**Hand-over after the visit to a gift and toy-shop chain**

The chain wants a clockwork tin toy tank with running tracks and a gun that throws sparks as it drives. Its nostalgia shelf sells well to grandparents, but the tanks it buys now stop after a metre and can't be given a new flint. It would take 100,000 a year.

What they need:
- At most 145 mm long, 90 mm wide and 80 mm high without the key, to suit the shelf box, and at most 300 g for freight.
- A six-year-old winds it: no more than six turns, and never more than 0.2 N m at the key.
- At least 3 m on a smooth floor from one winding, at no more than 0.4 m/s, with sparks that show in a dim room.
- The child can hold it wound and set it off without the key.
- The winding post is 2.5 mm square, because the shops stock spare keys of that size. One key goes in the box.
- It takes the ordinary lighter flint, 2.4 mm across and 5 mm long. An adult changes it with a screwdriver, without opening the body.
- It survives a child's full twist on the key, 0.45 N m either way, and a push of 20 N down on the end of the gun.
- Indoor use, age six and up, to EN 71-1. Fingers must not reach the wheelwork from above.

Price: our cost, packed, should stay under 9 dollars. They will not pay for a finer mechanism than the toy needs.

For whoever takes this on: we are a general metal-toy factory. We have plastics moulding, painting and plating, presses and a toolroom, wire and spring machines, turning, heat treatment and hand assembly. Regular suppliers do castings, rubber, printed tin, small motors, fasteners, abrasives and packaging.

---

**What the hand gives and the flint takes**

The hand may give 0.2 N m, and everything the tank does comes out of that. The greediest user is the flint. I press it with 0.21 N on a 7 mm grinding wheel. With a friction of 0.6, and 108 turns of that wheel for one of the key, the drag at the key is 0.21 × 0.6 × 3.5 × 108 = 48 N mm. Four gear meshes at about 10% loss each raise it to some 72 N mm. I estimate another 26 for rolling and for flexing the tracks. So the tank stops when the spring falls to about 0.10 N m, and the useful range is 0.10 to 0.19.

A ribbon 0.3 × 10 mm and about 1,350 mm long gains 206,000 × 10 × 0.3³/12 × 2π/1,350 = 21.6 N mm a turn. That makes four useful turns, inside the six allowed. Three metres in four turns on 32 mm wheels needs a step-up of 3,000/(4 × 100.5) = 7.5. I take 10.3, for 4.1 m.

Could the grinding wheel sit on the drive axle, with no train of its own? At 0.25 m/s the axle turns at only 149 rpm. To match the rim speed of a 7 mm wheel at 1,550 rpm, it would need a wheel of 73 mm in a tank that may be 80 mm high. The wheel goes on the fourth shaft of the train.

**A motor between two plates**

Two 0.8 mm steel plates stand 17.2 mm apart on three riveted pillars. The 60-tooth main gear drives a 14-tooth pinion. The 41-tooth gear on that shaft drives both the 17-tooth pinion of the rear axle and the next shaft. Two more 41:14 steps reach the grinding wheel, and 34:14 reaches the governor, at 261 turns to one of the key. The governor is an off-centre half disc: the faster it spins, the harder its pivots rub. I expect it to hold about 0.3 m/s.

The stop lever could block the axle, but that takes 190/10.3 = 18 N mm. At the governor it is 190/261 = 0.7 N mm, or less than 0.1 N on the weight's tooth. A light finger and a wave washer under the rivet do it. The handle comes up through a roof slot whose ends limit its swing.

An uncased spring would spread as it runs down, and the first train shaft crosses its whole width only 18.5 mm from its axis. I put the ribbon in a drawn case of 31.7 mm bore, which also holds it during assembly.

Winding needs a one-way clutch. A spring-steel plate on the hub carries two pawls that click over six windows in the main gear. The hub is zinc, die-cast round the square post, so notch, journals and driving dogs come in one shot.

The 9 dollars decide how fine this becomes. Shafts run in plain punched holes without bushes, gears are blanked, and one riveted pinion serves three shafts. Pinions are parted from drawn brass pinion wire.

**Getting sparks out of the gun**

The grinding wheel sits in a roof opening under the turret. Its top moves forward, and the flint leans back 40 degrees, so the sparks leave forward and upward and cross about 10 mm to the gun port. The barrel is a chute, open underneath, to let slow sparks out too. The flint, a long soft spring and an M3 screw sit in a brass tube on the key-side plate. The spring is 18.5 mm free and 8 mm fitted, so 2.5 mm of wear takes the force only from 0.21 to 0.16 N. The screw is reached through a 10 × 7 mm hatch in the turret.

**Wheels, tracks and tin**

Each wheel is two drawn cups back to back, which gives a drum between flanges without an undercut. The rear flanges are 32 mm and stand proud of the track, so on a hard floor they carry and drive the rear themselves. The middle wheels rest on the tread, which moves about 14% slower, so one of the two must slip. A toothed drive would add a toothed ring to each drawn wheel for nothing, so the rubber loop grips by its stretch: 2π × 0.9 = 5.7 mm, or 2.3%. The front wheels stand higher, to climb small obstacles.

If only the motor plates carried the drive axle, the key-side wheel would hang 29 mm outside its bearing, and each knock would reach the gear mesh. Rolled spacers in the hull sides cut this to 9.5 mm. The axle drops into slots open at the top, and the spacers then lock it in the round ends.

The lower hull is one folded blank of 0.35 mm steel, its floor stiffened by a bead. Roof, guards and turret take the knocks and are drawn from 0.5 mm, with sloping walls that suit the draw. Body and motor need 16 fastenings between hulls, turret, barrel, spring case and plates. Sixteen screws would cost parts, threads and time, so all are folded tabs.

Axles, shafts, pillars and rivets are soft C10C wire, because most have ends that are pinched or riveted cold. The main gear, 41-tooth gears, post and stop lever are C45; the main gear and lever are hardened. Tracks are compression-moulded as endless loops on a loose core. We buy the grinding wheel, flint, screw and washer.

**Putting it together**

The main gear and ratchet go on the hub, which is staked and put into the cased spring. Gears, pinions, weight and grinding wheel go on their shafts. Pillars, hub, shafts and drive axle stand in the far plate; the key plate closes the motor and is riveted, and the flint goes in. The motor drops into the lower hull and its four feet are folded under the floor. Spacers and wheels follow, the axle ends are pinched, and the tracks are stretched on. The turret is tabbed to the upper hull, and that to the lower hull. Last, each tank is wound and run out once.

**Against the brief**

- Size: met, 130.5 × 79.5 × 71 mm over guards, axle ends and turret, against 145 × 90 × 80.
- Mass: met by estimate, about 260 g of the 300 allowed.
- Turns: met in use, 4.0. Only the very first winding, from a slack spring, takes about nine. That would miss the six, so we wind each tank and run it out once before packing; the spring then keeps its 0.10 N m as long as the flint brakes it. With the flint out, another 72/21.6 = 3.3 turns would run off, so the instructions have the stop lever set before a flint change.
- Winding torque: missed. The spring reaches 0.19 N m, but I expect the ratchet clicks to lift the last turn to about 0.22. Softer pawls would help, at the risk of a poorer catch. So they must soften until a click adds at most 0.2 − 0.19 = 0.01 N m, not 0.03, and still hold a full backward twist on a wound spring, 0.45 + 0.19 = 0.64 N m, in a test. A thick ribbon or rubbing journals would use up that 0.01, so the last turn must also be measured at the key; if it passes 0.2, the ribbon must be narrower and the flint pressed less.
- Travel: 4.1 m by calculation, or about 3.6 m if the rear flanges slip and the tread sets the pace; to be tested. A flint that drags with a friction of 1.0 would stop the tank after about 2 m; if the drag comes near that, the flint must be pressed less.
- Speed and visible sparks: to be tested.
- Holding it wound: met, as the governor's tooth pushes almost straight at the lever's pivot, and the wave washer's friction keeps the lever in place.
- Post, key and flint: met, with a 2.5 mm post, one key, and a 2.5 mm bore for the 2.4 mm flint. The post ends 3 mm inside the guard, so the shops' spare keys must be tried for reach.
- Flint change: met, as the screw's 5.6 mm head passes the 7 mm wide hatch.
- Key twist of 0.45 N m: to be tested. The post sees 138 MPa; the key's open shank sees about 257 MPa in shear, where soft DC01 bears at most about 160, and relies on a hardened skin. The depth of that skin must be worked out and specified, or the shank closed.
- 20 N on the gun: to be tested. The barrel's folded tabs reach about 140 MPa, the low end of this sheet's yield. That leaves no margin, so they must become wider than 3 mm, or the sheet be ordered with a higher minimum yield. The middle axle carries most of the push at about 60 MPa.
- EN 71-1 and finger access: to be tested. A key left on turns as the tank runs, its wings 10.7 mm off the guard; that gap and its 6 mm eye must be checked against the standard's rules for winding keys. Only brushed before painting, the upper hull's rim would leave a child's hand on a cut edge. So it is hemmed under by 2 mm, at the cost of two press steps, and the lower hull's ends stand 0.6 mm lower to make room. I want the rim felt on the first samples, above all at the guards' corners, where the hem has to gather, and at the four sharp inner corners between guards and hull ends, where it must be slit to fold. Folded flat, the hem leaves 2.5 − 0.5 = 2.0 mm over the rear flanges: enough to run, but hardly enough to slip the 1.9 mm thick track through, so the tracks go on before the top.
- Cost: not costed; a packed cost must be set against the 9 dollars before release. Tabs, plain pivots, blanked gears and the repeated pinion serve it.

Three more weak spots stay open. Nothing limits a torque forced in from the wheels: the train's teeth must be worked out for it, and a slipping coupling added if they fail. The plain pivot holes will wear; repeated runs must show whether they need bushes. Pull is about 0.4 N when fully wound and almost none at the end, so carpet shortens the run.

I haven't yet put the softer pawls into the model that follows. They hold up its release.

design.py (build123d, millimetres) builds the pieces and their assembly, and ends with product, the parts list, where each made piece names the folder of its shop programs. Its other words: bodies: what moves as one, the first standing still; joins: how the copies of a body hold; joints: a tree, each at 0 in the pose drawn; stops: copies that meet at the end of a range; couples: gears, screws, belts and cables; springs: their two ends; order: each copy with the way it comes from, and how far; show: about six seconds of the product at work; beside: lies by the product; bends: pressed aside as the other moves; in_place: wound, tied or threaded where it sits; yearly: how many are made in a year; spec: the ratings, loads, sizes and flows of such a product. Part 1 of 2:

FILE: design.py
from math import acos, atan2, cos, degrees, dist, pi, radians, sin, tan

from build123d import *


# Places: x forward, h up from the underside of the floor, s sideways toward the key.
# Body pieces are drawn with y = -s and z = h; motor pieces, wheels and tracks with y = h and z = s.


def polar(centre, r, angle):
    return centre[0] + r * cos(radians(angle)), centre[1] + r * sin(radians(angle))


def bearing(a, b):
    return degrees(atan2(b[1] - a[1], b[0] - a[0]))


def apex(a, ra, b, rb):
    """The point ra from a and rb from b, left of the line from a to b."""
    d = dist(a, b)
    return polar(a, ra, bearing(a, b) + degrees(acos((ra**2 + d**2 - rb**2) / (2 * ra * d))))


# Lower hull
TIN = 0.35
FOLD_R, TAB_R = 0.4, 0.3  # inside radii of folds and tabs
NOSE = 0.45  # a tab's corner radius over its width
FLOOR_L, HULL_W, DECK_H = 96, 44, 26.5
END_W, END_SLOPE = 42.6, 24  # the ends fold up between the sides, a thickness clear of each
LAP_W, LAP_FROM, LAP_TO, LAP_TAPER, LAP_R, LAP_GAP = 3.2, 0.8, 28.8, 9, 1.5, 0.1
BEAD_AT, BEAD_L, BEAD_W = (-1.5, -2), 87.5, 24
BEAD_WIDTH, BEAD_H, BEAD_R = 3, 0.6, 3.5
FOOT_X, FOOT_W, FOOT_L = (-37.8, 3.2), 4.2, 4.3  # the motor's tabs
FOOT_SLOT, FOOT_SHIFT = (5.4, 1.2), 0.5
TAB_W, TAB_L, TAB_SLOT, DECK_TAB_X = 3.5, 3.2, (3.9, 0.75), (-34, 34)  # body tabs
STEM_SLOT, AXLE_SLOT, SPACER_HOLE = 4.4, 3.2, 4.3  # room round the stem, and the drive axle's keyholes

# Upper hull, turret and barrel
DECK_L, DECK_W = 120, 76
DECK_T = 0.5  # guards, roof and turret take the knocks
HEM_W = 2  # the upper hull's rim is folded under so far, to leave no cut edge to the hand
GUARD_ENDS, GUARD_IN, GUARD_R, GUARD_CROWN, DROOP_R = (-68, 62.5), 21.5, 3, 1.2, 12
CAB_REAR, CAB_FRONT, CAB_W, ROOF_H = -53, 50, 39.5, 45.7  # inside of the superstructure
CAB_SLOPE, GLACIS_SLOPE, CAB_CORNER, ROOF_R, CAB_FOOT_R = 4, 50, 6, 1.5, 1.2
HATCH_X, HATCH = -26, (10, 7)  # over the flint screw; it takes a screwdriver, but no finger
WELL_AT, WELL, GEAR_SLOT, WELL_R = (-17.2, 2.8), (25, 12.4), (18.4, 3), 1  # the roof's opening under the turret
TURRET_X, TURRET_L, TURRET_W, TURRET_H = -19, 38, 31, 17
TURRET_CORNER, TURRET_R, TURRET_TAB_W, TURRET_TAB_S, TURRET_SLOT = 6, 1.5, 5, 6, (5.4, 1.4)
ELEVATION = 12  # of the barrel, and the slope of the turret's wall
BARREL_D, BARREL_T, BARREL_L, BARREL_TAB = 9, 0.5, 12, (3, 2)
BARREL_GAP = 80  # degrees: the barrel is a chute, open underneath, so that slow sparks get out too
PORT_UP, PORT_D, PORT_SILL, PORT_SLOT = 5, 7.6, 4.8, (3.4, 9.3)  # the turret's opening behind the barrel
SEAM = 0.1  # of key and spacers
ROOF_TOP = ROOF_H + DECK_T
TOP = ROOF_TOP + TURRET_H

# Axles and wheels
DRIVE, MIDDLE, FRONT, TRACK_S = (-42.5, 8), (19.5, 5.5), (44.5, 10.5), 31.5
AXLE_D, AXLE_HOLE, DRIVE_AXLE_L = 2.5, 2.7, 79.5
DRIVE_D, DRIVE_SEAT, DRIVE_HOLE, COLLAR = 2.95, 3, 3.15, (4, 1)  # the drive axle between its wheels
PINCH_L, PINCH_T = 1.2, 1.6  # of the drive axle, against each outer cup
AXLE_L, FLAT_L, FLAT_T = 74.5, 2.7, 1.3  # plain axles and their pinched ends
CUP_T, CUP_H, CUP_R = 0.4, 5.1, 0.8
BIG_FLANGE, BIG_DRUM, RIM_W, RIM_STEP = 32, 26, 1.1, 0.3  # the flanges stand proud of the track, and carry the tank on a hard floor
DOME_D, DOME_TOP, DOME_H, DOME_R = 16, 12, 5.2, 5
SMALL_FLANGE, SMALL_DRUM, CONE_D, CONE_TOP, CONE_H = 24.5, 21, 16.4, 5.6, 2.2
WEB_HOLES, WEB_HOLE_D, WEB_HOLE_R = 6, 3, 5.5
HUB_D, HUB_FLANGE, HUB_FLANGE_T, HUB_S = 4.2, 7.5, 0.6, 22.4
HUB_NECK, HUB_HEAD = 3.6, 4.4
SPACER_T, SPACER_PLAY = 0.5, 0.3
SHOULDER_S = TRACK_S - DOME_H

# Tracks
TRACK_W, BAND_T, LINKS = 9, 0.9, 59
GRIP = 0.9  # drawn at its free length, so far into the drums: they stretch it by 5.7 mm (2.3%), to 0.45 N
RIBS_A_LINK, RIB_H, BAR_H = 3, 0.35, 0.3  # ribs inside, and a bar between the links outside
BLOCK, BLOCK_H, BLOCK_R, BLOCK_DRAFT, BLOCK_GAP = (2.8, 4.2), 0.6, 0.7, 20, 0.4

# Motor frame
PLATE_T, KEY_PLATE_S, FAR_PLATE_S = 0.8, 1.7, -15.5  # inner faces
PLATE, PLATE_R = [(-46.5, TIN), (8, TIN), (13, 43.7), (-49.5, 43.7)], 2
PLATE_NOSE, PIVOT_BOSS = (23, 23.5), 4.4  # the far plate's room for the lever, and round the highest pivot
PILLAR_D, TAIL_D, TAIL_HEAD, STAKE_H = 3.2, 2, 3, 0.5
END_PLAY, RIVET_PLAY, SEAT_PLAY, LEAD_IN = 0.2, 0.1, 0.15, 0.3  # fits, and the point of each end that must find a hole
TIGHT = 0.02  # every press seat has a knurl that raises it by 0.15; it is drawn plain
INSIDE = KEY_PLATE_S - FAR_PLATE_S
SPACER_L, LONG_SPACER_L = (SHOULDER_S - abs(s) - SPACER_PLAY for s in (FAR_PLATE_S - PLATE_T, KEY_PLATE_S + PLATE_T))

ARBOR, STEM, STEM_R, STEM_FROM, STEM_TO = (-24, 17), 2.5, 0.25, -13, 35
STEM_TIP, STEM_POINT = 1.4, 1.2  # a cone leads the key on

# Gear train: one turn of the stem gives 10.3 of the drive axle, 108 of the spark wheel and 261 of the governor
MODULE, SHIFT, BACKLASH = 0.5, 0.3, 0.08
MAIN_Z, GEAR_Z, GOVERNOR_Z, PINION_Z, AXLE_PINION_Z = 60, 41, 34, 14, 17
MAIN_T, GEAR_T, PINION_L, SPIGOT_D, SPIGOT_HEAD = 1, 0.6, 2.7, 4, 4.8
SHAFT_D, PIVOT_D, PIVOT_L, PIVOT_HOLE = 2, 1.5, 1.5, 1.65
MAIN_S, GEAR_S, AXLE_PINION_S = -4.2, (-1.9, -0.75, 0.4), -2.9
SPARK_PINION_S, GOVERNOR_GEAR_S, GOVERNOR_PINION_S = -1.2, -8, -8.8
STAGE = MODULE * (GEAR_Z + PINION_Z) / 2
FIRST = apex(DRIVE, MODULE * (GEAR_Z + AXLE_PINION_Z) / 2, ARBOR, MODULE * (MAIN_Z + PINION_Z) / 2)
SECOND = polar(FIRST, STAGE, 60)
THIRD = polar(SECOND, STAGE, 11)
SPARK = polar(THIRD, STAGE, 27)
GOVERNOR = polar(SPARK, MODULE * (GOVERNOR_Z + PINION_Z) / 2, -55)
SHAFTS = [FIRST, SECOND, THIRD, SPARK, GOVERNOR]

# Spring hub, ratchet and key
JOURNAL_D, JOURNAL_L, CORE_D, FLANGE, SEAT_D, SEAT_L = 5, 1.5, 9, (11.6, 0.9), 10, 1.2
CROSS, CROSS_CORE, BURR, HUB_DRAFT = (9.4, 2.6), 5.3, (0.5, 2, 0.6), 1
NOTCH_W, NOTCH_FLOOR, HUB_TURN = 1.6, 2.25, 213
RATCHET_T, RATCHET_D, SPOKE_W, WINDOWS, WINDOW = 0.35, 13, 3.2, 6, (3.6, 3)
PAWL_R, PAWL_W, PAWL_L, PAWL_ANGLE, PAWL_DROP, PAWL_ROOT_R = 8.5, 2.4, 9, 12, 0.75, 0.6
KEY_T, KEY_BORE, KEY_SOCKET, KEY_L = 0.8, 2.7, 9.5, 38
KEY_STOP_W, KEY_STOP_L, KEY_STOP_ANGLE = 3, 3.2, 135
KEY_WING, KEY_SPAN, KEY_EYE, KEY_X = 14, 32, 6, 16

# Mainspring: 0.10 N m as drawn, and 0.19 when its coils close 4 turns later; those turns drive the tank 4.1 m
RIBBON_T, RIBBON_W, RIBBON_S, COIL_PITCH, HALF_COILS = 0.3, 10, -15.4, 0.5, 43
WIND_TURNS = 4
TANG_R, TANG_L, TAIL_L, EYE_ANGLE = 1.35, 0.9, 13.5, 250
COIL_R = [CORE_D / 2 + RIBBON_T / 2 + k * COIL_PITCH / 2 for k in range(HALF_COILS)]
EYE_R = PILLAR_D / 2 + RIBBON_T / 2
ANCHOR = polar(polar(ARBOR, EYE_R - COIL_R[-1], HUB_TURN), TAIL_L, HUB_TURN + 90)
PILLARS = [ANCHOR, (-46, 40.3), (9, 40)]

# Spring case, by its inside
CASE_D, CASE_H, CASE_R, CASE_BORE, CASE_GAP = 31.7, 10.2, 0.7, 12.2, (2.5, 9)
CASE_TAB_W, CASE_SLOT = 3, (3.5, 0.9)
CASE_TABS = [Location(polar((0, 0), (CASE_D + TIN) / 2, a), a + 90) for a in (90, 270)]

# Sparks: the flint presses with 0.21 N, and the wheel turns 1,550 rpm at 0.25 m/s
SPARK_D, SPARK_W, SPARK_BORE, FLINT_S = 7, 4, 2.2, -3.6
THROW = 40  # the flint leans back so far, and the sparks leave so steeply
FLINT_D, FLINT_L = 2.4, 5  # standard lighter flint
HOLDER_D, HOLDER_NOSE, HOLDER_BORE, HOLDER_FROM, HOLDER_TO = 4.6, 3.6, 2.5, 4.3, 19.5  # lengths from the wheel's axis
LUG_AT, LUG_W, HOLDER_BURR = 9.5, 7.2, (0.3, 1.2, 0.5)
SCREW_D, SCREW_L, SCREW_HEAD, THREAD_L = 3, 3, (5.6, 2.4), 4.5  # ISO 7045 M3 x 3
FLINT_SPRING_D, FLINT_WIRE, FLINT_COILS, FLINT_FREE = 2.2, 0.15, 30, 18.5
FLINT_BACK = SPARK_D / 2 + FLINT_L
FLINT_FITTED = HOLDER_TO - SCREW_L - FLINT_BACK

# Governor and stop lever
WEIGHT_R, WEIGHT_HUB, WEIGHT_T = 7.5, 4.1, 2  # its pivots' friction holds the tank to about 0.3 m/s, and 0.23 half way
TOOTH_R, TOOTH_L, TOOTH_ANGLE, TOOTH_TIP = 10.5, 6, 40, 0.3
LEVER, LEVER_T, LEVER_W, LEVER_EYE, LEVER_SWING = (17.5, 22.8), 0.8, 3, 8, 14
HANDLE_L, HANDLE_SLOT_W, FINGER_L, FINGER_AHEAD = 28, 1.8, 7.5, 5.7
STUD_D, STUD_HEAD, STUD_HEAD_T, WASHER_GAP = 3, 6.5, 1, 0.6
WASHER = (3.2, 7, 0.5)  # DIN 137 M3 wave washer, drawn flat

UP = (Align.CENTER, Align.CENTER, Align.MIN)


# ---- Shapes that several pieces share

def section(points, t, radius):
    """A section of sheet along a mid-line with rounded corners."""
    with BuildSketch() as sketch:
        with BuildLine():
            FilletPolyline(points, radius=radius)
        trace(line_width=t)
    return sketch.sketch


def tab(w, t, through, length, blank, lean=0):
    """A round-nosed tab that rises along z through a sheet and is folded toward +y; straight in the blank."""
    r, turn = TAB_R + t / 2, radians(90 + lean)
    knee = (-(through + t / 2) * tan(radians(lean)), through + t / 2)
    with BuildPart() as part:
        if blank:
            straight = dist((0, 0), knee) + length - t / 2 + r * (turn - 2 * tan(turn / 2))
            thick = t / cos(radians(lean))
            with BuildSketch(Plane((0, -thick / 2, 0), x_dir=(1, 0, 0), z_dir=(0, *polar((0, 0), -1, lean)))) as outline:
                with Locations((0, -t)):
                    Rectangle(w, straight + t, align=(Align.CENTER, Align.MIN))
                fillet(outline.vertices().group_by(Axis.Y)[-1], NOSE * w)
            extrude(amount=thick, dir=(0, 1, 0))
        else:
            line = [polar((0, 0), -t, 90 + lean), knee, (knee[0] + length - t / 2, knee[1])]
            extrude(Plane.YZ * section(line, t, r), w / 2, both=True)
            fillet(part.edges().filter_by(Axis.Z).group_by(Axis.Y)[-1], NOSE * w)
    return part.part


def stepped(steps, bore=0, z=0, point=0):
    """A round piece along z, from its (diameter, length) steps; point chamfers both ends."""
    with BuildPart() as part:
        for d, length in steps:
            with Locations((0, 0, z)):
                Cylinder(d / 2, length, align=UP)
            z += length
        if point:
            rims = part.edges().filter_by(GeomType.CIRCLE).sort_by(Axis.Z)
            chamfer([rims[0], rims[-1]], point)
        if bore:
            Hole(bore / 2)
    return part.part


def upset(d, head, blank, bore=0):
    """The step of a riveted head, or of the plain end that it is upset from."""
    return (d, STAKE_H * (head**2 - bore**2) / (d**2 - bore**2)) if blank else (head, STAKE_H)


def teeth(count, shift):
    """An involute spur gear of 20 degrees, with a tooth on +x."""
    pitch, pressure = MODULE * count / 2, radians(20)
    base, root, tip = pitch * cos(pressure), pitch + MODULE * (shift - 1.25), pitch + MODULE * (shift + 1)
    thickness = MODULE * (pi / 2 + 2 * shift * tan(pressure)) - BACKLASH / 2

    def flank(r, side, turn=0):
        a = acos(min(base / r, 1))
        return polar((0, 0), r, turn + side * degrees(thickness / 2 / pitch + tan(pressure) - pressure - tan(a) + a))

    radii, step = (root, (root + tip) / 2, tip), 360 / count
    with BuildLine() as tooth:
        for side in (-1, 1):
            ThreePointArc([flank(r, side) for r in radii])
        Line(flank(tip, -1), flank(tip, 1))
        Line(flank(root, 1), flank(root, -1, step))
    return Face(Wire([edge.rotate(Axis.Z, k * step) for k in range(count) for edge in tooth.edges()]))


def holes(places, d):
    with BuildSketch() as sketch:
        with Locations(*places):
            Circle(d / 2)
    return sketch.sketch


# ---- Lower hull

SLOPE = Vector(sin(radians(END_SLOPE)), cos(radians(END_SLOPE)))
SIDE_EDGE = FLOOR_L / 2 + (LAP_GAP - FOLD_R) / SLOPE.Y  # where the side's sloping edge would meet h = 0
WALL_Y, FOLD_H, SETBACK = (HULL_W - TIN) / 2, FOLD_R + TIN, tan(radians(45 - END_SLOPE / 2))
END_L = DECK_H / SLOPE.Y
FOOT_SLOTS = [(x - FOOT_SHIFT, -s) for x in FOOT_X for s in (KEY_PLATE_S + PLATE_T / 2, FAR_PLATE_S - PLATE_T / 2)]


def hull_side(key_side):
    """The flat of a side, in x and h. Drive axle and stem drop into slots; a spacer then locks the axle in its keyhole."""
    with BuildSketch() as sketch:
        corners = [(SIDE_EDGE + h * SLOPE.X / SLOPE.Y, h) for h in (FOLD_H, DECK_H)]
        Polygon(*corners, *[(-x, h) for x, h in corners[::-1]], align=None)
        add(holes([MIDDLE, FRONT], AXLE_HOLE), mode=Mode.SUBTRACT)
        add(holes([DRIVE], SPACER_HOLE), mode=Mode.SUBTRACT)
        for (x, h), w in [(DRIVE, AXLE_SLOT), (ARBOR, STEM_SLOT)][:1 + key_side]:
            with Locations((x, h + DECK_H / 2)):
                SlotCenterToCenter(DECK_H, w, rotation=90, mode=Mode.SUBTRACT)
    return sketch.sketch


def lap_outline(width):
    """A corner lap: x along the slope from the floor, y from the side's edge."""
    with BuildSketch() as sketch:
        Polygon((LAP_FROM, 0), (LAP_TO, 0), (LAP_TO, width), (LAP_TAPER, width), (LAP_FROM, FOLD_H), align=None)
        fillet(sketch.vertices().group_by(Axis.Y)[-1], LAP_R)
    return sketch.sketch


def bead(z):
    """The room of the floor's bead, which stands out below z."""
    inset = BEAD_WIDTH - BEAD_H
    with BuildPart() as part:
        with BuildSketch(Plane((*BEAD_AT, z))):
            RectangleRounded(BEAD_L, BEAD_W, BEAD_R)
        extrude(amount=-BEAD_H, taper=45)
        with BuildSketch(Plane((*BEAD_AT, z - BEAD_H))):
            RectangleRounded(BEAD_L - 2 * inset, BEAD_W - 2 * inset, BEAD_R - inset)
        extrude(amount=BEAD_H, taper=45, mode=Mode.SUBTRACT)
    return part.part


def laps(blank):
    """The four corner laps: they stand out of the sides, and are closed over the ends."""
    slope = Plane((FLOOR_L / 2, 0, 0), x_dir=(0, 1, 0), z_dir=(SLOPE.X, 0, SLOPE.Y))
    root, r = (WALL_Y, FOLD_R - LAP_GAP), FOLD_R + TIN / 2
    with BuildPart() as part:
        if blank:
            face = Plane(slope.from_local_coords(root), x_dir=slope.z_dir, z_dir=(0, 1, 0))
            extrude(face * lap_outline(LAP_W - FOLD_H + r * pi / 2), TIN / 2, both=True)
        else:
            line = [root, (WALL_Y, -LAP_GAP - TIN / 2), (WALL_Y - LAP_W, -LAP_GAP - TIN / 2)]
            extrude(slope * section(line, TIN, r), LAP_TO, dir=slope.z_dir)
            face = Plane((FLOOR_L / 2, HULL_W / 2, 0), x_dir=slope.z_dir, z_dir=-slope.y_dir)
            extrude(face * lap_outline(LAP_W), 1, both=True, mode=Mode.INTERSECT)
        mirror(about=Plane.XZ)
        mirror(about=Plane.YZ)
    return part.part


def make_lower_hull(blank=False):
    half, r = TIN / 2, FOLD_R + TIN / 2
    knee = FLOOR_L / 2 - half * SETBACK
    tip = (FLOOR_L / 2 + END_L * SLOPE.X - half * SLOPE.Y, END_L * SLOPE.Y + half * SLOPE.X)
    with BuildPart() as hull:
        extrude(Plane.XZ * section([(-tip[0], tip[1]), (-knee, half), (knee, half), tip], TIN, r), END_W / 2, both=True)
        split(bisect_by=Plane.XY.offset(DECK_H), keep=Keep.BOTTOM)
        line = [(-WALL_Y, FOLD_H + half), (-WALL_Y, half), (WALL_Y, half), (WALL_Y, FOLD_H + half)]
        extrude(Plane.YZ * section(line, TIN, r), FLOOR_L / 2 - FOLD_H * SETBACK, both=True)
        for s in (1, -1):
            extrude(Plane.XZ.offset(s * WALL_Y) * hull_side(s > 0), half, both=True)
            with Locations([Location((x, -s * WALL_Y, DECK_H), 90 + 90 * s) for x in DECK_TAB_X]):
                add(tab(TAB_W, TIN, DECK_T, TAB_L, blank))
        add(laps(blank))
        add(bead(0))
        add(bead(TIN), mode=Mode.SUBTRACT)
        with Locations(FOOT_SLOTS):
            Box(*FOOT_SLOT, 2 * TIN + 1, mode=Mode.SUBTRACT)
        with Locations([(end * DECK_L / 2, 0, DECK_H) for end in (-1, 1)]):  # room for the upper hull's hem
            Box(2 * (HEM_W + LAP_GAP), HULL_W + 2, 2 * (DECK_T + LAP_GAP), mode=Mode.SUBTRACT)
    return hull.part


# ---- Upper hull, turret and barrel

TURRET_TABS = [Location(polar((0, 0), size / 2, a), a + 90) * Pos(aside, 0) for size, a, aside in
               ((TURRET_L, 0, -TURRET_TAB_S), (TURRET_W, 90, 0), (TURRET_L, 180, TURRET_TAB_S), (TURRET_W, 270, 0))]
PORT = Pos(TURRET_L / 2, -FLINT_S, 0) * Rot(0, 90 - ELEVATION, 0) * Pos(-PORT_UP, 0, DECK_T)


def upper_hull_form(grow):
    """What lies under the upper hull's inner face (grow = 0) or its outer face (grow = DECK_T)."""
    roof, foot = ROOF_H + grow, DECK_H - CAB_CORNER

    def wall(at_deck, slope, h):
        return at_deck + grow / cos(radians(slope)) - (h - DECK_H) * tan(radians(slope))

    with BuildPart() as form:
        with BuildSketch(Plane.XZ):
            Polygon(*[(wall(CAB_FRONT, GLACIS_SLOPE, h), h) for h in (foot, roof)],
                    *[(-wall(-CAB_REAR, CAB_SLOPE, h), h) for h in (roof, foot)], align=None)
        extrude(amount=DECK_W / 2, both=True)
        with BuildSketch(Plane.YZ):
            Polygon(*[(wall(CAB_W / 2, CAB_SLOPE, h), h) for h in (foot, roof)],
                    *[(-wall(CAB_W / 2, CAB_SLOPE, h), h) for h in (roof, foot)], align=None)
        extrude(amount=DECK_L / 2, both=True, mode=Mode.INTERSECT)
        fillet(form.edges().group_by(Axis.Z)[1], CAB_CORNER + grow)
        fillet(form.edges().group_by(Axis.Z)[-1], ROOF_R + grow)
        with BuildSketch(Plane.XZ):
            with Locations((0, DECK_H - DROOP_R)):
                SlotCenterToCenter(DECK_L, 2 * (DROOP_R + grow))
        extrude(amount=DECK_W / 2 + 5, both=True)
        fillet(form.faces().filter_by(Plane.XY).sort_by(Axis.Z)[-2].inner_wires()[0].edges(), CAB_FOOT_R + DECK_T - grow)
        split(bisect_by=Plane.XY.offset(DECK_H - DROOP_R + 2))
    return form.part


def deck_outline(inset=0):
    """The upper hull's rim, or a line so far inside it."""
    rear, front = GUARD_ENDS[0] + inset, GUARD_ENDS[1] - inset
    near, far = GUARD_IN + inset, DECK_W / 2 - inset
    with BuildSketch() as sketch:
        with BuildLine():
            for end, x in ((rear, rear + GUARD_CROWN), (front, front - GUARD_CROWN)):
                ThreePointArc((x, near), (end, (near + far) / 2), (x, far))
            for y in (near, far):
                Line((rear + GUARD_CROWN, y), (front - GUARD_CROWN, y))
        make_face()
        fillet(sketch.vertices(), GUARD_R - inset)
        mirror(about=Plane.XZ)
        Rectangle(DECK_L - 2 * inset, HULL_W + 2 * GUARD_R)
    return sketch.sketch

def deck_openings():
    swing = radians(LEVER_SWING)  # the ends of the handle's slot stop the lever
    off = LEVER[0] - LEVER_W / 2
    on = LEVER[0] + LEVER_W / 2 / cos(swing) + (ROOF_TOP - LEVER[1]) * tan(swing)
    with BuildSketch() as sketch:
        with Locations([(x, side * WALL_Y) for x in DECK_TAB_X for side in (-1, 1)]):
            Rectangle(*TAB_SLOT)
        with Locations([Pos(TURRET_X, 0) * place * Pos(0, -TURRET_SLOT[1] / 2 + 0.1) for place in TURRET_TABS]):
            Rectangle(*TURRET_SLOT)
        with Locations(WELL_AT):
            RectangleRounded(*WELL, WELL_R)
        with Locations((SPARK[0], -GOVERNOR_GEAR_S - MAIN_T / 2)):
            RectangleRounded(*GEAR_SLOT, WELL_R)
        with Locations(((off + on) / 2, -FAR_PLATE_S - LEVER_T / 2)):
            Rectangle(on - off, HANDLE_SLOT_W)
    return sketch.sketch


def deck_hem():
    """The layer folded flat under the deck, still untrimmed outside the rim; its fold is drawn square, its four inner corners unslit."""
    with BuildPart() as hem:
        with BuildSketch(Plane.XZ):
            with Locations((0, DECK_H - DROOP_R)):
                SlotCenterToCenter(DECK_L, 2 * DROOP_R)
                SlotCenterToCenter(DECK_L, 2 * (DROOP_R - DECK_T), mode=Mode.SUBTRACT)
        extrude(amount=DECK_W / 2 + 5, both=True)
        split(bisect_by=Plane.XY.offset(DECK_H - DROOP_R + 2))
        extrude(deck_outline(HEM_W), TOP, dir=(0, 0, 1), mode=Mode.SUBTRACT)
    return hem.part


def make_upper_hull():
    with BuildPart() as hull:
        add(upper_hull_form(DECK_T))
        add(upper_hull_form(0), mode=Mode.SUBTRACT)
        add(deck_hem())
        extrude(deck_outline(), TOP, dir=(0, 0, 1), mode=Mode.INTERSECT)
        extrude(deck_openings(), TOP, dir=(0, 0, 1), mode=Mode.SUBTRACT)
    return hull.part


def turret_form(grow, skirt=0):
    """What lies inside the turret's inner or outer face, down to skirt below its rim."""
    out = grow / cos(radians(ELEVATION)) + skirt * tan(radians(ELEVATION))
    with BuildPart() as form:
        with BuildSketch(Plane.XY.offset(-skirt)):
            RectangleRounded(TURRET_L + 2 * out, TURRET_W + 2 * out, TURRET_CORNER + out)
        extrude(amount=skirt + TURRET_H - DECK_T + grow, taper=ELEVATION)
        fillet(form.edges().group_by(Axis.Z)[-1], TURRET_R + grow)
    return form.part


def hatch_outline():
    with BuildSketch() as sketch:
        with Locations((HATCH_X - TURRET_X, -FLINT_S)):
            SlotOverall(*HATCH)
    return sketch.sketch

def port_outline():
    """Open down to the roof, with a notch for each of the barrel's tabs; x points down the wall."""
    with BuildSketch() as sketch:
        Circle(PORT_D / 2)
        Rectangle(*PORT_SLOT)
        Rectangle(PORT_UP + 1, PORT_SILL, align=(Align.MIN, Align.CENTER))
    return sketch.sketch


def make_turret(blank=False):
    with BuildPart() as turret:
        add(turret_form(DECK_T))
        add(turret_form(0), mode=Mode.SUBTRACT)
        with Locations([place * Pos(0, -DECK_T / 2 / cos(radians(ELEVATION))) * Rot(0, 180, 0) for place in TURRET_TABS]):
            add(tab(TURRET_TAB_W, DECK_T, DECK_T, TAB_L, blank, ELEVATION))
        extrude(PORT * port_outline(), 1, both=True, mode=Mode.SUBTRACT)
        extrude(hatch_outline(), TOP, mode=Mode.SUBTRACT)
    return turret.part


def rolled(bore, t, length, gap):
    """A tube rolled from strip, open by so many degrees on +x."""
    with BuildPart() as tube:
        with BuildSketch(Plane.XZ.rotated((0, 0, gap / 2))):
            with Locations((bore / 2, 0)):
                Rectangle(t, length, align=Align.MIN)
        revolve(axis=Axis.Z, revolution_arc=360 - gap)
    return tube.part


def make_barrel(blank=False):
    with BuildPart() as barrel:
        add(rolled(BARREL_D - 2 * BARREL_T, BARREL_T, BARREL_L, BARREL_GAP))
        with Locations([Rot(0, 0, a) * Pos(0, BARREL_D / 2 - 0.65 * BARREL_T) * Rot(0, 180, 0) for a in (0, 180)]):
            add(tab(BARREL_TAB[0], BARREL_T, DECK_T, BARREL_TAB[1], blank))
    return barrel.part


# ---- Running gear

def big_cup_line():
    """The mid-line of the sheet as (r, z, corner radius), from the axis outward."""
    low, high, wall, r = CUP_T / 2, CUP_H - CUP_T / 2, (BIG_DRUM - CUP_T) / 2, CUP_R + CUP_T / 2
    dome, rim = DOME_H - low, BIG_FLANGE / 2 - RIM_W
    return [(0, dome, 0), (DOME_TOP / 2, dome, DOME_R), (DOME_D / 2, low, r), (wall, low, r), (wall, high, r),
            (rim - 3 * RIM_STEP, high, r), (rim, high + RIM_STEP, r), (BIG_FLANGE / 2, high + RIM_STEP, 0)]


def small_cup_line():
    low, high, wall, r = CUP_T / 2, CUP_H - CUP_T / 2, (SMALL_DRUM - CUP_T) / 2, CUP_R + CUP_T / 2
    return [(0, CONE_H - low, 0), (CONE_TOP / 2, CONE_H - low, r), (CONE_D / 2, low, r), (wall, low, r), (wall, high, r),
            (SMALL_FLANGE / 2, high, 0)]


def cup_section(line):
    return Plane.XZ * section([p[:2] for p in line], CUP_T, [p[2] for p in line[1:-1]])


def make_big_cup():
    with BuildPart() as cup:
        revolve(cup_section(big_cup_line()).faces(), Axis.Z)
        Hole(AXLE_D / 2)
    return cup.part


def make_small_cup():
    with BuildPart() as cup:
        revolve(cup_section(small_cup_line()).faces(), Axis.Z)
        Hole((HUB_NECK + RIVET_PLAY) / 2)
        with PolarLocations(WEB_HOLE_R, WEB_HOLES):
            Hole(WEB_HOLE_D / 2)
    return cup.part


def wheel_hub_steps(blank):
    return [(HUB_FLANGE, HUB_FLANGE_T), (HUB_D, TRACK_S - CONE_H - HUB_S - HUB_FLANGE_T), (HUB_NECK, 2 * CONE_H),
            upset(HUB_NECK, HUB_HEAD, blank, AXLE_HOLE)]


def make_wheel_hub(blank=False):
    return stepped(wheel_hub_steps(blank), AXLE_HOLE)


SPACER_GAP = degrees(2 * SEAM / DRIVE_HOLE)


def make_spacer():
    """Reaches from the wheel through the hull's keyhole to the motor plate, so that the hull carries the axle."""
    return rolled(DRIVE_HOLE, SPACER_T, SPACER_L, SPACER_GAP)


def make_long_spacer():
    return rolled(DRIVE_HOLE, SPACER_T, LONG_SPACER_L, SPACER_GAP)


WHEEL_SEAT = (AXLE_D + TIGHT, DRIVE_AXLE_L / 2 - SHOULDER_S)
DRIVE_STEPS = [WHEEL_SEAT, (DRIVE_D, SHOULDER_S + AXLE_PINION_S - COLLAR[1]), COLLAR, (DRIVE_SEAT + TIGHT, PINION_L),
               (DRIVE_D, SHOULDER_S - AXLE_PINION_S - PINION_L), WHEEL_SEAT]


def pinched(d, t):
    """The section of a wire that is pinched to the thickness t."""
    return SlotCenterToCenter(pi * (d**2 - t**2) / 4 / t, t)


def make_drive_axle(blank=False):
    """The pinion slides freely to its seat, against the collar. Each pair of cups sits on a knurl, clamped between a shoulder and the pinch."""
    with BuildPart() as axle:
        add(stepped(DRIVE_STEPS, z=-DRIVE_AXLE_L / 2, point=LEAD_IN))
        if not blank:
            places = [Plane.XY.offset(side * (TRACK_S + DOME_H + PINCH_L / 2)) for side in (-1, 1)]
            with Locations(places):
                Cylinder(DRIVE_D / 2, PINCH_L, mode=Mode.SUBTRACT)
            with BuildSketch(*places):
                pinched(WHEEL_SEAT[0], PINCH_T)
            extrude(amount=PINCH_L / 2, both=True)
    return axle.part


def make_axle(blank=False):
    """Its ends are pinched flat once the wheels are on."""
    with BuildPart() as axle:
        Cylinder(AXLE_D / 2, AXLE_L - (0 if blank else 2 * FLAT_L))
        if not blank:
            with BuildSketch(Plane.XY.offset(AXLE_L / 2 - FLAT_L), Plane.XY.offset(-AXLE_L / 2)):
                pinched(AXLE_D, FLAT_T)
            extrude(amount=FLAT_L)
    return axle.part


def track_line(out):
    """The loop round the three drums, so far outside them."""
    drums = [(DRIVE, BIG_DRUM / 2 + out), (MIDDLE, SMALL_DRUM / 2 + out), (FRONT, SMALL_DRUM / 2 + out)]
    runs = list(zip(drums, drums[1:] + drums[:1]))
    normals = [bearing(a, b) - degrees(acos((ra - rb) / dist(a, b))) for (a, ra), (b, rb) in runs]
    with BuildLine() as loop:
        for ((a, ra), (b, rb)), normal, after in zip(runs, normals, normals[1:] + normals[:1]):
            Line(polar(a, ra, normal), polar(b, rb, normal))
            CenterArc(b, rb, normal, (after - normal) % 360)
    return loop.wire()


def make_track():
    # Moulded in its running shape, not as a round ring; its tension draws a passing bend flat within 0.3
    inside, outside = track_line(RIB_H - GRIP), track_line(RIB_H - GRIP + BAND_T)

    def along(line, count, phase):
        places = [(line @ ((k + phase) / count), line % ((k + phase) / count)) for k in range(count)]
        return [Location(at, bearing((0, 0), tuple(way))) for at, way in places]

    with BuildPart() as block:
        with BuildSketch(Plane.XZ.offset(-BAR_H)):
            with GridLocations(0, BLOCK[1] + BLOCK_GAP, 1, 2):
                RectangleRounded(*BLOCK, BLOCK_R)
        extrude(amount=BAR_H + BLOCK_H, taper=BLOCK_DRAFT)
    with BuildPart() as track:
        with BuildSketch(Plane.XY.offset(-TRACK_W / 2)):
            add(Face(outside, [inside]))
            with Locations(along(inside, LINKS * RIBS_A_LINK, 0)):
                RegularPolygon(RIB_H, 6, major_radius=False)
            with Locations(along(outside, LINKS, 0)):
                RegularPolygon(BAR_H, 6, major_radius=False)
        extrude(amount=TRACK_W, clean=False)
        with Locations(along(outside, LINKS, 0.5)):
            add(block.part, clean=False)
    return track.part


# ---- Motor frame

FLINT_LINE = Location(SPARK, 90 + THROW)  # x runs from the spark wheel's axis up through the flint


def plate_outline(key_side):
    """Both plates carry the pivots; the key plate also has the horn for the flint, the far plate the lever and the spring case."""
    with BuildSketch() as sketch:
        Polygon(*PLATE[:2], *([] if key_side else [PLATE_NOSE]), *PLATE[2:], align=None)
        fillet(sketch.vertices(), PLATE_R)
        if key_side:
            with Locations(FLINT_LINE * Pos(-PIVOT_BOSS, 0)):
                Rectangle(PIVOT_BOSS + LUG_AT - PLATE_T, LUG_W, align=(Align.MIN, Align.CENTER))
        else:
            add(holes([SPARK], PIVOT_BOSS))
            with Locations([Location(ARBOR, HUB_TURN) * place for place in CASE_TABS]):
                Rectangle(*CASE_SLOT, mode=Mode.SUBTRACT)
        for places, d in ((SHAFTS, PIVOT_HOLE), ([DRIVE], DRIVE_HOLE), ([ARBOR], JOURNAL_D + SEAT_PLAY),
                          (PILLARS + ([] if key_side else [LEVER]), TAIL_D + RIVET_PLAY)):
            add(holes(places, d), mode=Mode.SUBTRACT)
    return sketch.sketch


def flint_lug():
    """Bent in from the key plate's horn, square to the flint."""
    half, centre = PLATE_T / 2, FLINT_S - KEY_PLATE_S
    line = [(LUG_AT - 2 * PLATE_T, half), (LUG_AT + half, half), (LUG_AT + half, centre)]
    with BuildPart() as lug:
        extrude(Plane.XZ * section(line, PLATE_T, 1.5 * PLATE_T), LUG_W / 2, both=True)
        with Locations(Plane.YZ.offset(LUG_AT) * Pos(0, centre)):
            Cylinder(LUG_W / 2, PLATE_T, align=UP)
            Cylinder(HOLDER_NOSE / 2, PLATE_T, align=UP, mode=Mode.SUBTRACT)
    return FLINT_LINE * lug.part


def motor_plate(key_side, blank):
    with BuildPart() as plate:
        extrude(plate_outline(key_side), PLATE_T, dir=(0, 0, 1))
        with Locations([Plane((x, TIN, PLATE_T / 2), x_dir=(-1 if key_side else 1, 0, 0), z_dir=(0, -1, 0)) for x in FOOT_X]):
            add(tab(FOOT_W, PLATE_T, TIN, FOOT_L, blank))
        if key_side:
            add(flint_lug())
    return plate.part


def make_key_plate(blank=False):
    return motor_plate(True, blank)


def make_far_plate(blank=False):
    return motor_plate(False, blank)


def pillar_steps(blank):
    end = [upset(TAIL_D, TAIL_HEAD, blank), (TAIL_D, PLATE_T)]
    return end + [(PILLAR_D, INSIDE)] + end[::-1]


def make_pillar(blank=False):
    steps = pillar_steps(blank)
    return stepped(steps, z=-steps[0][1] - PLATE_T, point=LEAD_IN)


# ---- Spring, hub and ratchet

RATCHET_S = MAIN_S + SEAT_L


def make_stem():
    with BuildPart() as stem:
        with BuildSketch(Plane.XY.offset(STEM_FROM)):
            RectangleRounded(STEM, STEM, STEM_R)
        extrude(amount=STEM_TO - STEM_FROM)
        with BuildSketch(Plane.XZ):
            Polygon((STEM_TIP / 2, STEM_TO), (STEM_TIP / 2 + STEM_POINT, STEM_TO - STEM_POINT), (STEM, STEM_TO), align=None)
        revolve(axis=Axis.Z, mode=Mode.SUBTRACT)
    return stem.part


def cross_outline(play):
    """The four dogs by which the hub drives the ratchet."""
    with BuildSketch() as sketch:
        Circle((CROSS_CORE + play) / 2)
        for a in (0, 90):
            RectangleRounded(CROSS[0] + play, CROSS[1] + play, TAB_R, rotation=a)
    return sketch.sketch


def make_spring_hub(blank=False):
    """Cast round the stem. The notch takes the spring's tang; the cross drives the ratchet, and four staked burrs hold it."""
    far, near, nose = FAR_PLATE_S + END_PLAY, KEY_PLATE_S - END_PLAY, TANG_R - RIBBON_T / 2
    with BuildPart() as hub:
        with BuildSketch(root := Plane.XY.offset(MAIN_S - FLANGE[1])):
            Circle(CORE_D / 2)
            with Locations((NOTCH_FLOOR, 0)):
                Rectangle(CORE_D, nose + NOTCH_W, align=Align.MIN, mode=Mode.SUBTRACT)
            with Locations((CORE_D / 2 - nose, 0)):
                Circle(nose)
                Rectangle(CORE_D / 2, nose, align=(Align.MAX, Align.MIN))
        extrude(amount=far - root.origin.Z)
        draft(hub.faces().filter_by(Plane.XY, reverse=True), root, -HUB_DRAFT)
        add(stepped([FLANGE, (SEAT_D, SEAT_L)], z=MAIN_S - FLANGE[1]))
        extrude(Plane.XY.offset(RATCHET_S) * cross_outline(0), near - RATCHET_S, taper=HUB_DRAFT)
        with Locations([(0, 0, s) for s in (far - JOURNAL_L, near)]):
            Cylinder(JOURNAL_D / 2, JOURNAL_L, align=UP)
        rims = hub.edges().filter_by(GeomType.CIRCLE).sort_by(Axis.Z)
        chamfer([rims[0], rims[-1]], LEAD_IN)
        if not blank:
            with Locations((0, 0, RATCHET_S + RATCHET_T)), PolarLocations(CROSS[0] / 2, 4):
                Box(2 * BURR[0], *BURR[1:], align=UP)
        add(make_stem(), mode=Mode.SUBTRACT)
    return hub.part


def make_mainspring():
    """Run down until the tank stops: tang, half coils, straight tail, and the eye for the pillar."""
    with BuildPart() as spring:
        with BuildLine() as ribbon:
            bend = COIL_R[0] - TANG_R
            edge = Line((bend - TANG_L, TANG_R), (bend, TANG_R))
            for r, angle in [(TANG_R, 90), *[(r, 180) for r in COIL_R]]:
                edge = JernArc(edge @ 1, edge % 1, r, -angle)
            edge = Line(edge @ 1, edge @ 1 + (edge % 1) * TAIL_L)
            JernArc(edge @ 1, edge % 1, EYE_R, -EYE_ANGLE)
        with BuildSketch():
            trace(ribbon.edges(), RIBBON_T)
        extrude(amount=RIBBON_W, dir=(0, 0, 1))
    return spring.part


def case_form(grow, skirt=0):
    """What lies inside the spring case's inner or outer face, down to skirt below its rim."""
    with BuildPart() as form:
        add(stepped([(CASE_D + 2 * grow, skirt + CASE_H + grow)], z=-skirt))
        fillet(form.edges().group_by(Axis.Z)[-1], CASE_R + grow)
    return form.part


def make_spring_case(blank=False):
    """Holds the let-down spring from the coiler on, and keeps all its coils off the train; the tail leaves by a notch, cut straight across the wall."""
    with BuildPart() as case:
        add(case_form(TIN))
        add(case_form(0), mode=Mode.SUBTRACT)
        Hole(CASE_BORE / 2)
        with Locations((0, sum(CASE_GAP) / 2, 0)):
            Box(2 * CASE_D, CASE_GAP[1] - CASE_GAP[0], CASE_H, align=UP, mode=Mode.SUBTRACT)
        with Locations([place * Rot(0, 180, 0) for place in CASE_TABS]):
            add(tab(CASE_TAB_W, TIN, PLATE_T, TAB_L, blank))
    return case.part


def make_main_gear():
    with BuildPart() as gear:
        with BuildSketch():
            add(teeth(MAIN_Z, -SHIFT))
            Circle((SEAT_D + SEAT_PLAY) / 2, mode=Mode.SUBTRACT)
            with PolarLocations(PAWL_R, WINDOWS):
                RectangleRounded(*WINDOW, MAIN_T / 2, mode=Mode.SUBTRACT)
        extrude(amount=MAIN_T)
    return gear.part


PAWL_TIP = -WINDOW[1] / 2 + RATCHET_T / 2 * sin(radians(PAWL_ANGLE))
PAWL_KNEE = PAWL_TIP + PAWL_DROP / tan(radians(PAWL_ANGLE))


def ratchet_outline(end):
    """Disc, spokes and the two pawls, which run as far as y = end."""
    with BuildSketch() as sketch:
        Circle(RATCHET_D / 2)
        root = (PAWL_R + (PAWL_W - SPOKE_W) / 2, PAWL_L)
        SlotCenterPoint((0, 0), root, SPOKE_W)
        with PolarLocations(0, 2):
            with Locations((PAWL_R, (PAWL_L + end) / 2)):
                Rectangle(PAWL_W, PAWL_L - end)
        fillet([sketch.vertices().sort_by_distance((k * (PAWL_R - PAWL_W / 2), k * RATCHET_D / 2))[0] for k in (1, -1)], PAWL_ROOT_R)
        add(cross_outline(RIVET_PLAY), mode=Mode.SUBTRACT)
    return sketch.sketch


def make_ratchet():
    """Under load each pawl's slope lies on the rear edge of its window, which keeps the tip within the gear's thickness."""
    half = RATCHET_T / 2
    line = [(PAWL_KNEE + 1, half), (PAWL_KNEE, half), (PAWL_TIP, half - PAWL_DROP)]
    with BuildPart() as ratchet:
        extrude(ratchet_outline(line[0][0]), RATCHET_T)
        for a in (0, 180):
            extrude(Rot(0, 0, a) * (Plane.YZ.offset(PAWL_R) * section(line, RATCHET_T, 4.5 * RATCHET_T)), PAWL_W / 2, both=True)
    return ratchet.part


def wing_outline(root):
    """A wing of the key, from y = root outward."""
    with BuildSketch() as sketch:
        with Locations((KEY_L - KEY_WING / 2, (KEY_SPAN - KEY_WING) / 2)):
            Circle(KEY_WING / 2)
            Rectangle(KEY_WING, (KEY_SPAN - KEY_WING) / 2, align=(Align.CENTER, Align.MAX))
            Circle(KEY_EYE / 2, mode=Mode.SUBTRACT)
        split(bisect_by=Plane.XZ.offset(-root), keep=Keep.BOTTOM)
    return sketch.sketch

def make_key():
    """A channel: its lips close the square socket at one end and open out as wings at the other.
    One lip is folded in behind the socket and meets the stem's end: so the key stays 2.7 off the hull, and its wings 10.7 off the guard."""
    w, r = (KEY_BORE + KEY_T) / 2, FOLD_R + KEY_T / 2
    root, knee = w + r + KEY_T, (w, w - r + r * tan(radians(KEY_STOP_ANGLE / 2)))
    stop = [(w, 0), knee, polar(knee, KEY_STOP_L, 90 + KEY_STOP_ANGLE)]
    with BuildPart() as key:
        extrude(Plane.YZ * section([(0, -w), (w, -w), (w, w), (SEAM, w)], KEY_T, r), KEY_SOCKET, dir=(1, 0, 0))
        extrude(Plane.YZ * section([(0, -w), (w, -w), (w, w - r)], KEY_T, r), KEY_L, dir=(1, 0, 0))
        extrude(Plane.YZ.offset(KEY_L) * section([(w, 0), (w, w), (root, w)], KEY_T, r), KEY_WING, dir=(-1, 0, 0))
        extrude(Plane.XY.offset(w) * wing_outline(root), KEY_T / 2, both=True)
        mirror(about=Plane.XZ)
        extrude(Plane.YZ.offset(KEY_SOCKET + KEY_T) * section(stop, KEY_T, r), KEY_STOP_W, dir=(1, 0, 0))
    return key.part


# ---- Gear train

def spur(count, shift, width, bore):
    with BuildPart() as gear:
        extrude(teeth(count, shift), width)
        Hole(bore / 2)
    return gear.part


def make_gear():
    return spur(GEAR_Z, -SHIFT, GEAR_T, SPIGOT_D)


def make_pinion(blank=False):
    """Its gear is pressed on the knurled spigot, which is then riveted over."""
    with BuildPart() as pinion:
        extrude(teeth(PINION_Z, SHIFT), -PINION_L)
        add(stepped([(SPIGOT_D + TIGHT, GEAR_T), upset(SPIGOT_D + TIGHT, SPIGOT_HEAD, blank, SHAFT_D)]))
        Hole(SHAFT_D / 2)
    return pinion.part


def make_axle_pinion():
    return spur(AXLE_PINION_Z, SHIFT, PINION_L, DRIVE_SEAT)


def make_governor_gear():
    return spur(GOVERNOR_Z, -SHIFT, MAIN_T, SHAFT_D)


def make_governor_pinion():
    return spur(PINION_Z, SHIFT, PINION_L, SHAFT_D)


SHAFT_STEPS = [(PIVOT_D, PIVOT_L), (SHAFT_D + TIGHT, INSIDE - 2 * END_PLAY), (PIVOT_D, PIVOT_L)]


def make_shaft():
    return stepped(SHAFT_STEPS, point=LEAD_IN)


def make_weight():
    """A half disc with one pointed tooth. The stop lever's finger passes clear of the disc, and meets the tooth's square flank."""
    with BuildPart() as weight:
        with BuildSketch() as sketch:
            Circle(WEIGHT_R)
            split(bisect_by=Plane.XZ, keep=Keep.BOTTOM)
            Circle(WEIGHT_HUB)
            Polygon((0, 0), polar((0, TOOTH_R), -TOOTH_L, 90 + TOOTH_ANGLE), (0, TOOTH_R), align=None)
            fillet(sketch.vertices().sort_by(Axis.Y)[-1], TOOTH_TIP)
        extrude(amount=WEIGHT_T)
        Hole(SHAFT_D / 2)
    return weight.part


# ---- Flint holder and stop lever

HOLDER_STEPS = [(HOLDER_NOSE + TIGHT, LUG_AT + PLATE_T - HOLDER_FROM), (HOLDER_D, HOLDER_TO - LUG_AT - PLATE_T)]

def make_flint_holder(blank=False):
    """A tube, as in a lighter: flint and spring drop in from above, and a screw closes it. Two staked burrs hold its shoulder on the lug."""
    with BuildPart() as holder:
        add(stepped(HOLDER_STEPS, HOLDER_BORE, HOLDER_FROM))
        with Locations((0, 0, HOLDER_TO)):
            Hole(SCREW_D / 2, THREAD_L)
        if not blank:
            with Locations((0, 0, LUG_AT - HOLDER_BURR[2])), PolarLocations(HOLDER_NOSE / 2, 2, 90):
                Box(2 * HOLDER_BURR[0], *HOLDER_BURR[1:], align=UP)
    return holder.part


def make_flint_spring():
    return stepped([(FLINT_SPRING_D, FLINT_FITTED)], FLINT_SPRING_D - 2 * FLINT_WIRE)


FINGER_X = GOVERNOR[0] + FINGER_AHEAD - LEVER[0]  # ahead of the governor's axis, so that it pushes the tooth on if it lands on it


def lever_outline(end):
    """Eye, handle, and the arm as far as x = end."""
    with BuildSketch() as sketch:
        Circle(LEVER_EYE / 2)
        Rectangle(-end, LEVER_W, align=(Align.MAX, Align.CENTER))
        SlotCenterPoint((0, HANDLE_L / 2), (0, HANDLE_L), LEVER_W)
        Circle((STUD_D + RIVET_PLAY) / 2, mode=Mode.SUBTRACT)
    return sketch.sketch


def make_stop_lever():
    line = [(FINGER_X + 4 * LEVER_T, LEVER_T / 2), (FINGER_X, LEVER_T / 2), (FINGER_X, FINGER_L)]
    with BuildPart() as lever:
        extrude(lever_outline(line[0][0]), LEVER_T)
        extrude(Plane.XZ * section(line, LEVER_T, 2.5 * LEVER_T), LEVER_W / 2, both=True)
    return lever.part


def stud_steps(blank):
    return [(STUD_HEAD, STUD_HEAD_T), (STUD_D, LEVER_T + WASHER_GAP), (TAIL_D, PLATE_T), upset(TAIL_D, TAIL_HEAD, blank)]


def make_lever_stud(blank=False):
    return stepped(stud_steps(blank))


# ---- Bought pieces

def make_spark_wheel():
    return stepped([(SPARK_D, SPARK_W)], SPARK_BORE)


def make_flint():
    return stepped([(FLINT_D, FLINT_L)])


def make_wave_washer():
    return stepped([WASHER[1:]], WASHER[0])


def make_flint_screw():
    with BuildPart() as screw:
        add(stepped([(SCREW_D, SCREW_L), SCREW_HEAD], z=-SCREW_L))
        fillet(screw.edges().group_by(Axis.Z)[-1], SCREW_HEAD[1] / 2)
    return screw.part


# ---- Assembly

BODY = Pos(0, 0, TOP) * Rot(180, 0, 0)
FLIP = Rot(180, 0, 0)


def at(centre, s, turn=0):
    """The place of a motor piece, wheel or track."""
    return Pos(0, 0, TOP) * Rot(-90, 0, 0) * Pos(*centre, s) * Rot(0, 0, turn)


def point(centre, s=0):
    return list(at(centre, s).position)


def meshed(driver, count, follower, follower_count, turn=0):
    """How far the follower is turned for its teeth to lie between the driver's."""
    line = bearing(driver, follower)
    return line + 180 + (180 - (turn - line) * count) / follower_count


def across(centre, s, side):
    """A place s from the middle on either side, with its z pointing outward."""
    return at(centre, side * s) * Rot(90 - 90 * side, 0, 0)


def flint_line(r):
    """A place r from the spark wheel's axis, with its z pointing up through the flint."""
    return at(SPARK, FLINT_S, 90 + THROW) * Rot(0, 90, 0) * Pos(0, 0, r)


PINION_TURNS = [meshed(ARBOR, MAIN_Z, FIRST, PINION_Z, HUB_TURN),
                *[meshed(a, count, b, PINION_Z) for a, b, count in zip(SHAFTS, SHAFTS[1:], 3 * [GEAR_Z] + [GOVERNOR_Z])]]
SMALL_WHEELS = [(centre, side) for centre in (MIDDLE, FRONT) for side in (1, -1)]

if __name__ == "__main__":
    big_cup, small_cup, wheel_hub, axle, track = make_big_cup(), make_small_cup(), make_wheel_hub(), make_axle(), make_track()
    pillar, shaft, pinion, gear, governor_pinion = make_pillar(), make_shaft(), make_pinion(), make_gear(), make_governor_pinion()
    turret_place = BODY * Pos(TURRET_X, 0, ROOF_TOP)
    assembly = Compound(children=[
        BODY * make_lower_hull(),  # Lower hull-1
        BODY * make_upper_hull(),  # Upper hull-1
        turret_place * make_turret(),  # Turret-1
        turret_place * PORT * make_barrel(),  # Barrel-1
        at(DRIVE, 0) * make_drive_axle(),  # Drive axle-1
        *[across(DRIVE, TRACK_S, side) * Rot(a, 0, 0) * big_cup for side in (1, -1) for a in (180, 0)],  # Big cup
        across(DRIVE, SHOULDER_S - SPACER_L - SPACER_PLAY / 2, -1) * Rot(0, 0, 120) * make_spacer(),  # Spacer-1
        across(DRIVE, SHOULDER_S - LONG_SPACER_L - SPACER_PLAY / 2, 1) * Rot(0, 0, -120) * make_long_spacer(),  # Long spacer-1
        *[at(centre, 0) * axle for centre in (MIDDLE, FRONT)],  # Axle
        *[across(centre, HUB_S, side) * wheel_hub for centre, side in SMALL_WHEELS],  # Wheel hub
        *[across(centre, TRACK_S, side) * Rot(a, 0, 0) * small_cup for centre, side in SMALL_WHEELS for a in (180, 0)],  # Small cup
        *[at((0, 0), side * TRACK_S) * track for side in (1, -1)],  # Track
        at((0, 0), KEY_PLATE_S) * make_key_plate(),  # Key plate-1
        at((0, 0), FAR_PLATE_S - PLATE_T) * make_far_plate(),  # Far plate-1
        *[at(centre, FAR_PLATE_S) * pillar for centre in PILLARS],  # Pillar
        at(ARBOR, 0, HUB_TURN) * make_stem(),  # Stem-1
        at(ARBOR, 0, HUB_TURN) * make_spring_hub(),  # Spring hub-1
        at(ARBOR, RIBBON_S, HUB_TURN) * make_mainspring(),  # Mainspring-1
        at(ARBOR, FAR_PLATE_S, HUB_TURN) * make_spring_case(),  # Spring case-1
        at(ARBOR, MAIN_S, HUB_TURN) * make_main_gear(),  # Main gear-1
        at(ARBOR, RATCHET_S, HUB_TURN) * make_ratchet(),  # Ratchet-1
        *[at(centre, FAR_PLATE_S + END_PLAY - PIVOT_L) * shaft for centre in SHAFTS],  # Shaft
        *[at(centre, s, turn) * pinion for centre, s, turn in zip(SHAFTS, GEAR_S, PINION_TURNS)],  # Pinion
        *[at(centre, s) * gear for centre, s in zip(SHAFTS, GEAR_S)],  # Gear
        at(DRIVE, AXLE_PINION_S, meshed(FIRST, GEAR_Z, DRIVE, AXLE_PINION_Z)) * make_axle_pinion(),  # Axle pinion-1
        at(SPARK, GOVERNOR_GEAR_S) * make_governor_gear(),  # Governor gear-1
        at(GOVERNOR, GOVERNOR_PINION_S, PINION_TURNS[4]) * governor_pinion,  # Governor pinion-1
        at(SPARK, SPARK_PINION_S, PINION_TURNS[3]) * governor_pinion,  # Governor pinion-2
        at(GOVERNOR, GOVERNOR_PINION_S - WEIGHT_T, 180) * make_weight(),  # Governor weight-1
        at(SPARK, FLINT_S - SPARK_W / 2) * make_spark_wheel(),  # Spark wheel-1
        flint_line(0) * make_flint_holder(),  # Flint holder-1
        flint_line(SPARK_D / 2) * make_flint(),  # Flint-1
        flint_line(FLINT_BACK) * make_flint_spring(),  # Flint spring-1
        flint_line(HOLDER_TO) * make_flint_screw(),  # Flint screw-1
        at(LEVER, FAR_PLATE_S) * make_stop_lever(),  # Stop lever-1
        at(LEVER, FAR_PLATE_S + LEVER_T) * make_wave_washer(),  # Wave washer-1
        at(LEVER, FAR_PLATE_S + LEVER_T + WASHER_GAP + STUD_HEAD_T) * FLIP * make_lever_stud(),  # Lever stud-1
        Pos(KEY_X, 0, KEY_BORE / 2 + KEY_T) * FLIP * make_key(),  # Key-1
    ])


def made(name, material, finish, **more):
    return name, {"folder": name.lower().replace(" ", "_"), "material": material, "finish": finish, **more}


def copies(name, *numbers):
    return [f"{name}-{n}" for n in numbers]


def hinge(name, centre, s=0, on="frame", **more):
    return {"name": name, "type": "hinge", "on": on, "moves": name, "at": point(centre, s), "axis": [0, 1, 0], **more}


def put(names, way, travel=30, **more):
    return {"put": [names] if isinstance(names, str) else names, "from": way, "travel": travel, **more}


def group(name, *steps):
    return {"group": name, "steps": [{"put": [steps[0]]}, *steps[1:]]}


SHEET, WIRE, STRIP, PAINT = "steel DC01", "cold-heading steel C10C", "spring steel", "#33373d paint"
CARBON = "steel C45"  # cold-rolled strip and cold-drawn wire
KEY_SIDE, FAR_SIDE, ROOF = [0, 1, 0], [0, -1, 0], [0, 0, -1]
FLINT_WAY = list(flint_line(1).position - flint_line(0).position)
TRAIN = ["first", "second", "third", "spark", "governor"]
WHEELS = ["middle right", "middle left", "front right", "front left"]
SIDES = [KEY_SIDE, FAR_SIDE]

product = {
    "name": "Clockwork tinplate tank",
    "yearly": 100000,
